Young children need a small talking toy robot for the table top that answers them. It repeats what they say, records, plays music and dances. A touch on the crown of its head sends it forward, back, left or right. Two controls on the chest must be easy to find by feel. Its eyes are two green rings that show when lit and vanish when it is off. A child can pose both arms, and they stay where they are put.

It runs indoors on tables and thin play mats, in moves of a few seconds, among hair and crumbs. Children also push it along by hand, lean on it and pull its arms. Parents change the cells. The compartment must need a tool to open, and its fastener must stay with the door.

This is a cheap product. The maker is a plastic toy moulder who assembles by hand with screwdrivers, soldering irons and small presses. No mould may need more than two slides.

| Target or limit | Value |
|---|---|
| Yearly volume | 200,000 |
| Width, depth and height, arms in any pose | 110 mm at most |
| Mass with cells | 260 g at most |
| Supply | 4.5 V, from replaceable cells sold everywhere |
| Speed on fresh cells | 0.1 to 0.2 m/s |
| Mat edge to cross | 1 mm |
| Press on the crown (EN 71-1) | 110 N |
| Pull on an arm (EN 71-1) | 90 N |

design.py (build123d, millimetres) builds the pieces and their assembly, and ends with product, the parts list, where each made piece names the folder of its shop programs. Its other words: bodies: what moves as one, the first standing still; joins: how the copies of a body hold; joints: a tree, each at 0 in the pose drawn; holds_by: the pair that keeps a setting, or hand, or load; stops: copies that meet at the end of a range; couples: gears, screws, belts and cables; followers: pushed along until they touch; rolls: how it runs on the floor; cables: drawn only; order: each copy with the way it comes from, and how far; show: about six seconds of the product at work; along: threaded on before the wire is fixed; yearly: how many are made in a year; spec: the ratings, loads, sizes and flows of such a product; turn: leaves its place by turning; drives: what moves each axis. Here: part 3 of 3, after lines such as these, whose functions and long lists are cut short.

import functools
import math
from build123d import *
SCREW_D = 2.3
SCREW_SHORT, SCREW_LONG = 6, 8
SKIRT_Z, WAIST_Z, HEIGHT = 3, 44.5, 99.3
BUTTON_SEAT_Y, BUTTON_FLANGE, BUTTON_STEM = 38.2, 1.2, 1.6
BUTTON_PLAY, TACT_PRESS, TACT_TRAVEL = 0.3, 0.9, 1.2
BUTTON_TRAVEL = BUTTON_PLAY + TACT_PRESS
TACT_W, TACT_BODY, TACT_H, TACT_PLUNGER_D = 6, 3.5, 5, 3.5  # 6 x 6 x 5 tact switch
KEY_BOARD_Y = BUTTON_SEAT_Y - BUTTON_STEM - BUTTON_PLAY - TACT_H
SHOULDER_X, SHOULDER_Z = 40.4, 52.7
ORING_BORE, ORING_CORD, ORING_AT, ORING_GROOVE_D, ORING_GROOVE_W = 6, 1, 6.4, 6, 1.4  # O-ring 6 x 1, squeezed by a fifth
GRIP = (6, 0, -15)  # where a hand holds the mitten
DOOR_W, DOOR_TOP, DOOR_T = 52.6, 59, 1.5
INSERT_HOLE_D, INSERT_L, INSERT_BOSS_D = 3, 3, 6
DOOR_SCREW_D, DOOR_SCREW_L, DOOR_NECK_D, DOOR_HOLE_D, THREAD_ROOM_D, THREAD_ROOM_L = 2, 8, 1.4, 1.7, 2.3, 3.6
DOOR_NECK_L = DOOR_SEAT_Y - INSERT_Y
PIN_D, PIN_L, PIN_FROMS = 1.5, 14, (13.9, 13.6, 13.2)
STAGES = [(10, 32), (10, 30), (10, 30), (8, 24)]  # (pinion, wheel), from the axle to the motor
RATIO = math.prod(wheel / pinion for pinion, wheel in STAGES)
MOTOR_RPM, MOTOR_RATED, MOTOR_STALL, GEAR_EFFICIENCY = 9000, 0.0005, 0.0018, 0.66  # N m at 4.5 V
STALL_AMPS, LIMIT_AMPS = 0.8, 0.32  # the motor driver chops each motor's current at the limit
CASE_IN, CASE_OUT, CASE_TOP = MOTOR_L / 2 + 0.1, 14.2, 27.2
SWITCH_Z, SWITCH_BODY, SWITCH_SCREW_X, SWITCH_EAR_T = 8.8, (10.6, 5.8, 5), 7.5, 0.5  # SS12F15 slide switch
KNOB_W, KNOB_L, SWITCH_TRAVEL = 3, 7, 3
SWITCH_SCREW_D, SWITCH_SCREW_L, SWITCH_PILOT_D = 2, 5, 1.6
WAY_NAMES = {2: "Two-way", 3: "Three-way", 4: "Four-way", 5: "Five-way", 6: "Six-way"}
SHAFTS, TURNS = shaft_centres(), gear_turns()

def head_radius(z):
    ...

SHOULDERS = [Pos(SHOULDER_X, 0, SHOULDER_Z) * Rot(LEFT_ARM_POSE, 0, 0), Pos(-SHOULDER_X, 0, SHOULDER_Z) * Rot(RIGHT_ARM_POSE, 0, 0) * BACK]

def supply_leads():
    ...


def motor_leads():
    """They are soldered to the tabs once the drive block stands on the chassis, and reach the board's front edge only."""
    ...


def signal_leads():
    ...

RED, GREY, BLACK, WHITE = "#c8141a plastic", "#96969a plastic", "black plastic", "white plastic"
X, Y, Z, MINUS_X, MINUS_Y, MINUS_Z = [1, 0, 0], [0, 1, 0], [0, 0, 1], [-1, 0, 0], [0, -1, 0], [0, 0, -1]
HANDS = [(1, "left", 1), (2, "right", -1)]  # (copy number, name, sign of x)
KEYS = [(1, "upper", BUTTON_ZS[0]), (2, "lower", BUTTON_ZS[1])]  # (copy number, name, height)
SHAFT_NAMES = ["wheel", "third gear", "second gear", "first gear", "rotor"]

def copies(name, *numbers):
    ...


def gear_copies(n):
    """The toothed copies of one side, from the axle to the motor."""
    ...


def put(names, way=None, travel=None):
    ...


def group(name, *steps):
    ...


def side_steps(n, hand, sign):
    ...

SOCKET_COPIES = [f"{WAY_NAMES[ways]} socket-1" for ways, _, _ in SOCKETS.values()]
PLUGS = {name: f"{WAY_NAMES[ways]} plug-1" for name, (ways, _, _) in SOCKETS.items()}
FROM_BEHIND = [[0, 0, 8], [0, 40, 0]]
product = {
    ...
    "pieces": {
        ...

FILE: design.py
        **{f"{name} socket": {"bought": f"JST B{ways}B-PH-K header, 2 A", "finish": WHITE, "material": "PA6", "grams": 0.07 * ways} for ways, name in WAY_NAMES.items()},
        **{f"{name} plug": {"bought": f"JST PHR-{ways} plug with crimp contacts, 2 A", "finish": WHITE, "material": "PA6", "grams": 0.07 * ways} for ways, name in WAY_NAMES.items()},
        "Cell": {"bought": "CELL AAA", "grams": 11.5},
        "Gear pin": {"bought": f"ISO2338 {PIN_D}x{PIN_L}"},
        "Friction ring": {"bought": f"ORING {ORING_BORE}x{ORING_CORD}"},
        "Door screw": {
            "bought": f"captive pan-head screw M{DOOR_SCREW_D} x {DOOR_SCREW_L}", "finish": "zinc steel", "material": "steel", "grams": 0.2,
            "threads": [{"male": True, "d": DOOR_SCREW_D, "pitch": 0.4, "from": [0, 0, -DOOR_NECK_L], "to": [0, 0, -DOOR_SCREW_L]}],
        },
        "Door insert": {"bought": f"INSERT M{DOOR_SCREW_D}x{INSERT_L}"},
        "Switch screw": {"bought": f"TAPPING {SWITCH_SCREW_D}x{SWITCH_SCREW_L}"},
        **{f"{use} screw": {"bought": f"TAPPING {SCREW_D}x{SCREW_LONG}"} for use in ("Shell", "Chassis", "Eye", "Key", "Case", "Cover", "Foot")},
        **{f"{use} screw": {"bought": f"TAPPING {SCREW_D}x{SCREW_SHORT}"} for use in ("Speaker", "Board")},
    },
    "bodies": {
        "frame": ["Front shell-1"],
        **{f"{hand} wheel": [f"{piece}-{n}" for piece in ("Output gear", "Axle", "Wheel", "Tyre")] for n, hand, _ in HANDS},
        **{f"{hand} {SHAFT_NAMES[k]}": [gear_copies(n)[k]] for n, hand, _ in HANDS for k in (1, 2, 3)},
        **{f"{hand} rotor": [f"Motor shaft-{n}", f"Pinion-{n}"] for n, hand, _ in HANDS},
        **{f"{hand} arm": [f"Arm-{n}", f"Friction ring-{n}"] for n, hand, _ in HANDS},
        **{f"{key} button": [f"Button-{n}"] for n, key, _ in KEYS},
        **{f"{key} plunger": [f"Tact plunger-{n}"] for n, key, _ in KEYS},
        "power switch": ["Switch knob-1"],
    },
    "joins": [
        *[[f"{a}-{n}", f"{b}-{n}", "press"] for n in (1, 2) for a, b in (("Pinion", "Motor shaft"), ("Output gear", "Axle"), ("Wheel", "Axle"))],
        *[[f"Tyre-{n}", f"Wheel-{n}", "press"] for n in (1, 2)],  # stretched over the ridge and keyed in its gaps
        *[[f"Gear pin-{k}", f"Gear case-{(k + 2) // 3}", "press"] for k in range(1, 7)],
        # The barbs are forced through their slots, and the plastic closes behind them
        *[[contact, "Rear shell-1", "snap"] for contact in copies("Bridge contact", 1, 2) + copies("End contact", 1, 2)],
        *[[f"Contact spring-{n}", contact, "solder"] for n, contact in ((1, "End contact-2"), (2, "Bridge contact-1"), (3, "Bridge contact-2"))],
        *[[f"Motor capacitor-{n}", f"Motor-{n}", "solder"] for n in (1, 2)],
        *[[f"Tact switch-{n}", "Key board-1", "solder"] for n in (1, 2)],
        *[[socket, "Main board-1", "solder"] for socket in SOCKET_COPIES],
        *[[plug, socket, "press"] for plug, socket in zip(PLUGS.values(), SOCKET_COPIES)],  # friction latches that pull apart by hand
        ["Door insert-1", "Rear shell-1", "press"],  # melted in with a hot tip
        *[[f"Pupil-{n}", f"Eye ring-{n}", "press"] for n in (1, 2)],
        *[[f"Wheel cover-{n}", "Front shell-1", "glue"] for n in (1, 2)],  # solvent cement on the flange keeps it until chassis and rear shell shut it in
        ["Microphone-1", "Microphone boot-1", "press"],
        ["Microphone boot-1", "Front shell-1", "press"],
        ["Touch foil-1", "Top cap-1", "glue"],
        ["Speaker gasket-1", "Speaker-1", "glue"],
    ],
    "joints": [
        *[
            {"name": f"{hand} {name}", "type": "hinge", "on": "frame", "moves": f"{hand} {name}", "at": [sign * (CASE_OUT + CASE_TOP) / 2, sign * y, z], "axis": X}
            for _, hand, sign in HANDS
            for name, (y, z) in zip(SHAFT_NAMES, SHAFTS)
        ],
        *[
            {"name": f"{hand} shoulder", "type": "hinge", "on": "frame", "moves": f"{hand} arm", "at": [sign * (SHOULDER_X - ORING_AT), 0, SHOULDER_Z], "axis": X, "holds_by": [f"Friction ring-{n}", "Front shell-1"]}
            for n, hand, sign in HANDS
        ],
        *[
            {"name": f"{key} {part}", "type": "slide", "on": "frame", "moves": f"{key} {part}", "at": [0, -y, z], "axis": Y, "range": [0, travel]}
            for _, key, z in KEYS
            for part, y, travel in (("button", BUTTON_SEAT_Y, BUTTON_TRAVEL), ("plunger", KEY_BOARD_Y + TACT_BODY, TACT_TRAVEL))
        ],
        {"name": "power switch", "type": "slide", "on": "frame", "moves": "power switch", "at": [0, 0, SWITCH_Z], "axis": MINUS_X, "range": [0, SWITCH_TRAVEL], "holds_by": ["Switch knob-1", "Slide switch-1"]},
    ],
    "stops": [
        *[{"joint": f"{key} button", "at": 0, "between": [f"Button-{n}", "Front shell-1"]} for n, key, _ in KEYS],
        *[{"joint": f"{key} button", "at": BUTTON_TRAVEL, "between": [f"Button-{n}", "Key board-1"]} for n, key, _ in KEYS],
        *[{"joint": f"{key} plunger", "at": TACT_TRAVEL, "between": [f"Tact plunger-{n}", f"Tact switch-{n}"]} for n, key, _ in KEYS],
        *[{"joint": "power switch", "at": at, "between": ["Switch knob-1", "Slide switch-1"]} for at in (0, SWITCH_TRAVEL)],
    ],
    # The switch's rubber returns the plunger and the button, which then lies free in its play.
    "followers": [{"joint": f"{key} plunger", "between": [f"Tact plunger-{n}", f"Button-{n}"], "toward": -1} for n, key, _ in KEYS],
    "couples": [
        {"follows": f"{hand} {SHAFT_NAMES[k + 1]}", "drive": f"{hand} {SHAFT_NAMES[k]}", "ratio": -wheel_teeth / pinion_teeth, "between": [gear_copies(n)[k + 1], gear_copies(n)[k]]}
        for n, hand, _ in HANDS
        for k, (pinion_teeth, wheel_teeth) in enumerate(STAGES)
    ],
    "drives": [
        {"joint": f"{hand} wheel", "by": [f"Motor-{n}", f"Motor shaft-{n}"], "rated": round(MOTOR_RATED * RATIO * GEAR_EFFICIENCY, 3), "peak": round(MOTOR_STALL * LIMIT_AMPS / STALL_AMPS * RATIO * GEAR_EFFICIENCY, 3), "speed": round(6 * MOTOR_RPM / RATIO), "brake": False}
        for n, hand, _ in HANDS
    ],
    "rolls": {"along": MINUS_Y, "wheels": [[f"{hand} wheel", f"Tyre-{n}"] for n, hand, _ in HANDS]},
    # Rails: VBAT 4.5 V from three AAA cells, 0.5 A running and 1.2 A in peaks, through the resettable fuse F1 (1.1 A) and the transistors Q11 and Q12;
    #   the zener D1 holds it under 6 V when the toy is pushed along. The slide switch is the stop: its orange pair works Q11 and Q12, which cut both rails.
    #   +2V8 from the regulator U2, 15 mA, for controller, flash and touch detector, which all run down to 2 V. Half-used cells give 2.9 V as both motors start.
    # Left and right motor: 0.15 A running, each on one bridge of the driver U5, which limits it to 0.32 A (0.6 W stalled), by its red and black pair.
    #   Each has 100 nF across its tabs. The controller ends each move after 5 s at most.
    # Speaker: bridge amplifier U6 on VBAT, 0.46 W at most, blue pair. Microphone: stage Q1 on a filtered supply, red and black pair. Touch foil: detector U4, yellow lead.
    # Eyes: three LEDs each, from VBAT through Q2 and Q3, 40 mA in all, three leads. Buttons: two inputs of the controller U1, three leads.
    # Plugs: base (motors, switch) six ways, chest (microphone, buttons) five, back (speaker, cells) four, eyes three, touch two.
    "cables": supply_leads() + motor_leads() + signal_leads(),
    "order": [
        *[group(f"{hand} motor", put([f"Motor-{n}", f"Motor shaft-{n}"]), put(f"Pinion-{n}", [sign, 0, 0], 10), put(f"Motor capacitor-{n}", Z, 10)) for n, hand, sign in HANDS],
        *[group(f"{hand} axle", put(f"Axle-{n}"), put(f"Output gear-{n}", [-sign, 0, 0], 15)) for n, hand, sign in HANDS],
        *[group(f"{hand} wheel", put(f"Wheel-{n}"), put(f"Tyre-{n}", [sign, 0, 0], 10)) for n, hand, sign in HANDS],
        *[group(f"{hand} arm", put(f"Arm-{n}"), put(f"Friction ring-{n}", [-sign, 0, 0], 6)) for n, hand, sign in HANDS],
        group(
            "drive block",
            put("Gear case-1"),
            put("@left motor", MINUS_X, 40),
            put("@right motor", MINUS_X, 40),
            put("Gear case-2", MINUS_X, 40),
            *[put(f"Case screw-{n}", [sign, 0, 0], 15) for n, _, sign in HANDS],
            *side_steps(*HANDS[0]),
            *side_steps(*HANDS[1]),
        ),
        group("main board", put("Main board-1"), put(SOCKET_COPIES, Z, 10)),
        group(
            "base",
            put("Chassis-1"),
            put(["Slide switch-1", "Switch knob-1"], Z, 15),
            put(copies("Switch screw", 1, 2), Z, 15),
            put("@drive block", Z, 25),
            put(copies("Foot screw", 1, 2, 3, 4), MINUS_Z, 10),
            put("@main board", Z, 10),
            put(copies("Board screw", 1, 2), Z, 15),
            put(PLUGS["base"], Z, 15),
        ),
        *[group(f"{hand} eye", put(f"Eye ring-{n}"), put(f"Pupil-{n}", MINUS_Y, 10)) for n, hand, _ in HANDS],
        group("microphone", put("Microphone boot-1"), put("Microphone-1", Y, 6)),
        group("key board", put("Key board-1"), *[put([f"Tact switch-{n}", f"Tact plunger-{n}"], MINUS_Y, 6) for n in (1, 2)]),
        group("speaker", put("Speaker-1"), put("Speaker gasket-1", Y, 5)),
        group("cap", put("Top cap-1"), put("Touch foil-1", MINUS_Z, 10)),
        group("minus contact", put("End contact-2"), put("Contact spring-1", X, 6)),
        group("left bridge", put("Bridge contact-1"), put("Contact spring-2", MINUS_X, 6)),
        group("right bridge", put("Bridge contact-2"), put("Contact spring-3", X, 6)),
        group(
            "back",
            put("Rear shell-1"),
            *[put(contact, Y, 30) for contact in ("End contact-1", "@minus contact", "@left bridge", "@right bridge")],
            put("Door insert-1", MINUS_Y, 45),
            put("@speaker", MINUS_Y, 40),
            put("Speaker clamp-1", MINUS_Y, 40),
            put(copies("Speaker screw", 1, 2), MINUS_Y, 40),
        ),
        put("Front shell-1"),
        put("Visor-1", Y, 45),
        put("Light box-1", Y, 45),
        *[put(f"@{hand} eye", Y, 45) for _, hand, _ in HANDS],
        put("Eye board-1", Y, 25),
        put(copies("Eye screw", 1, 2), Y, 30),
        put(copies("Button", 1, 2), Y, 50),
        put("@microphone", Y, 45),
        put("@key board", Y, 40),
        put(copies("Key screw", 1, 2), Y, 40),
        put(copies("Wheel cover", 1, 2), Y, 35),
        put("@base", MINUS_Z, 70),
        put(copies("Chassis screw", 1, 2), MINUS_Z, 10),
        put([PLUGS["chest"], PLUGS["eyes"]], Z, 40),
        put("@cap", Y, 40),
        {"put": [PLUGS["touch"]], "path": FROM_BEHIND},
        put("@left arm", Y, 25),
        put("@right arm", Y, 25),
        {"put": [PLUGS["back"]], "path": FROM_BEHIND},  # the second hand holds the rear shell, on whose leads this plug is
        put("@back", Y, 55),
        put(copies("Shell screw", 1, 2, 3, 4), Y, 45),
        put(copies("Chassis screw", 3, 4), MINUS_Z, 10),
        put(copies("Cell", 1, 2, 3), Y, 30),
        {"put": ["Battery door-1"], "turn": {"at": [0, head_radius(DOOR_TOP), DOOR_TOP], "axis": X, "angle": 12}, "path": [[0, 0, -1.1], [0, 20, 0]]},
        put("Door screw-1", Y, 10),  # screwed through the door and into the insert
    ],
    "show": [
        {"move": {"upper button": BUTTON_TRAVEL}, "seconds": 0.2},
        {"light": True, "move": {"upper button": 0}, "seconds": 0.4},
        {"move": {"left shoulder": -70, "right shoulder": -135}, "seconds": 0.9},
        {"move": {"roll": 130}, "seconds": 1.3},
        {"move": {"lower button": BUTTON_TRAVEL}, "seconds": 0.2},
        {"move": {"lower button": 0, "roll": -60}, "seconds": 1.7},
        {"move": {"roll": 0, "left shoulder": 0, "right shoulder": 0}, "seconds": 1.2},
    ],
    "spec": {
        "grams": 230,
        "size": [99, 86.5, HEIGHT],
        "volts": 4.5,
        # The press and the pull of the toy standard EN 71-1
        "loads": [{"on": "Top cap-1", "newtons": 110, "way": MINUS_Z}, {"on": "Arm-1", "newtons": 90, "way": X, "at": [round(v, 1) for v in (SHOULDERS[0] * Pos(GRIP)).position]}],
    },
}
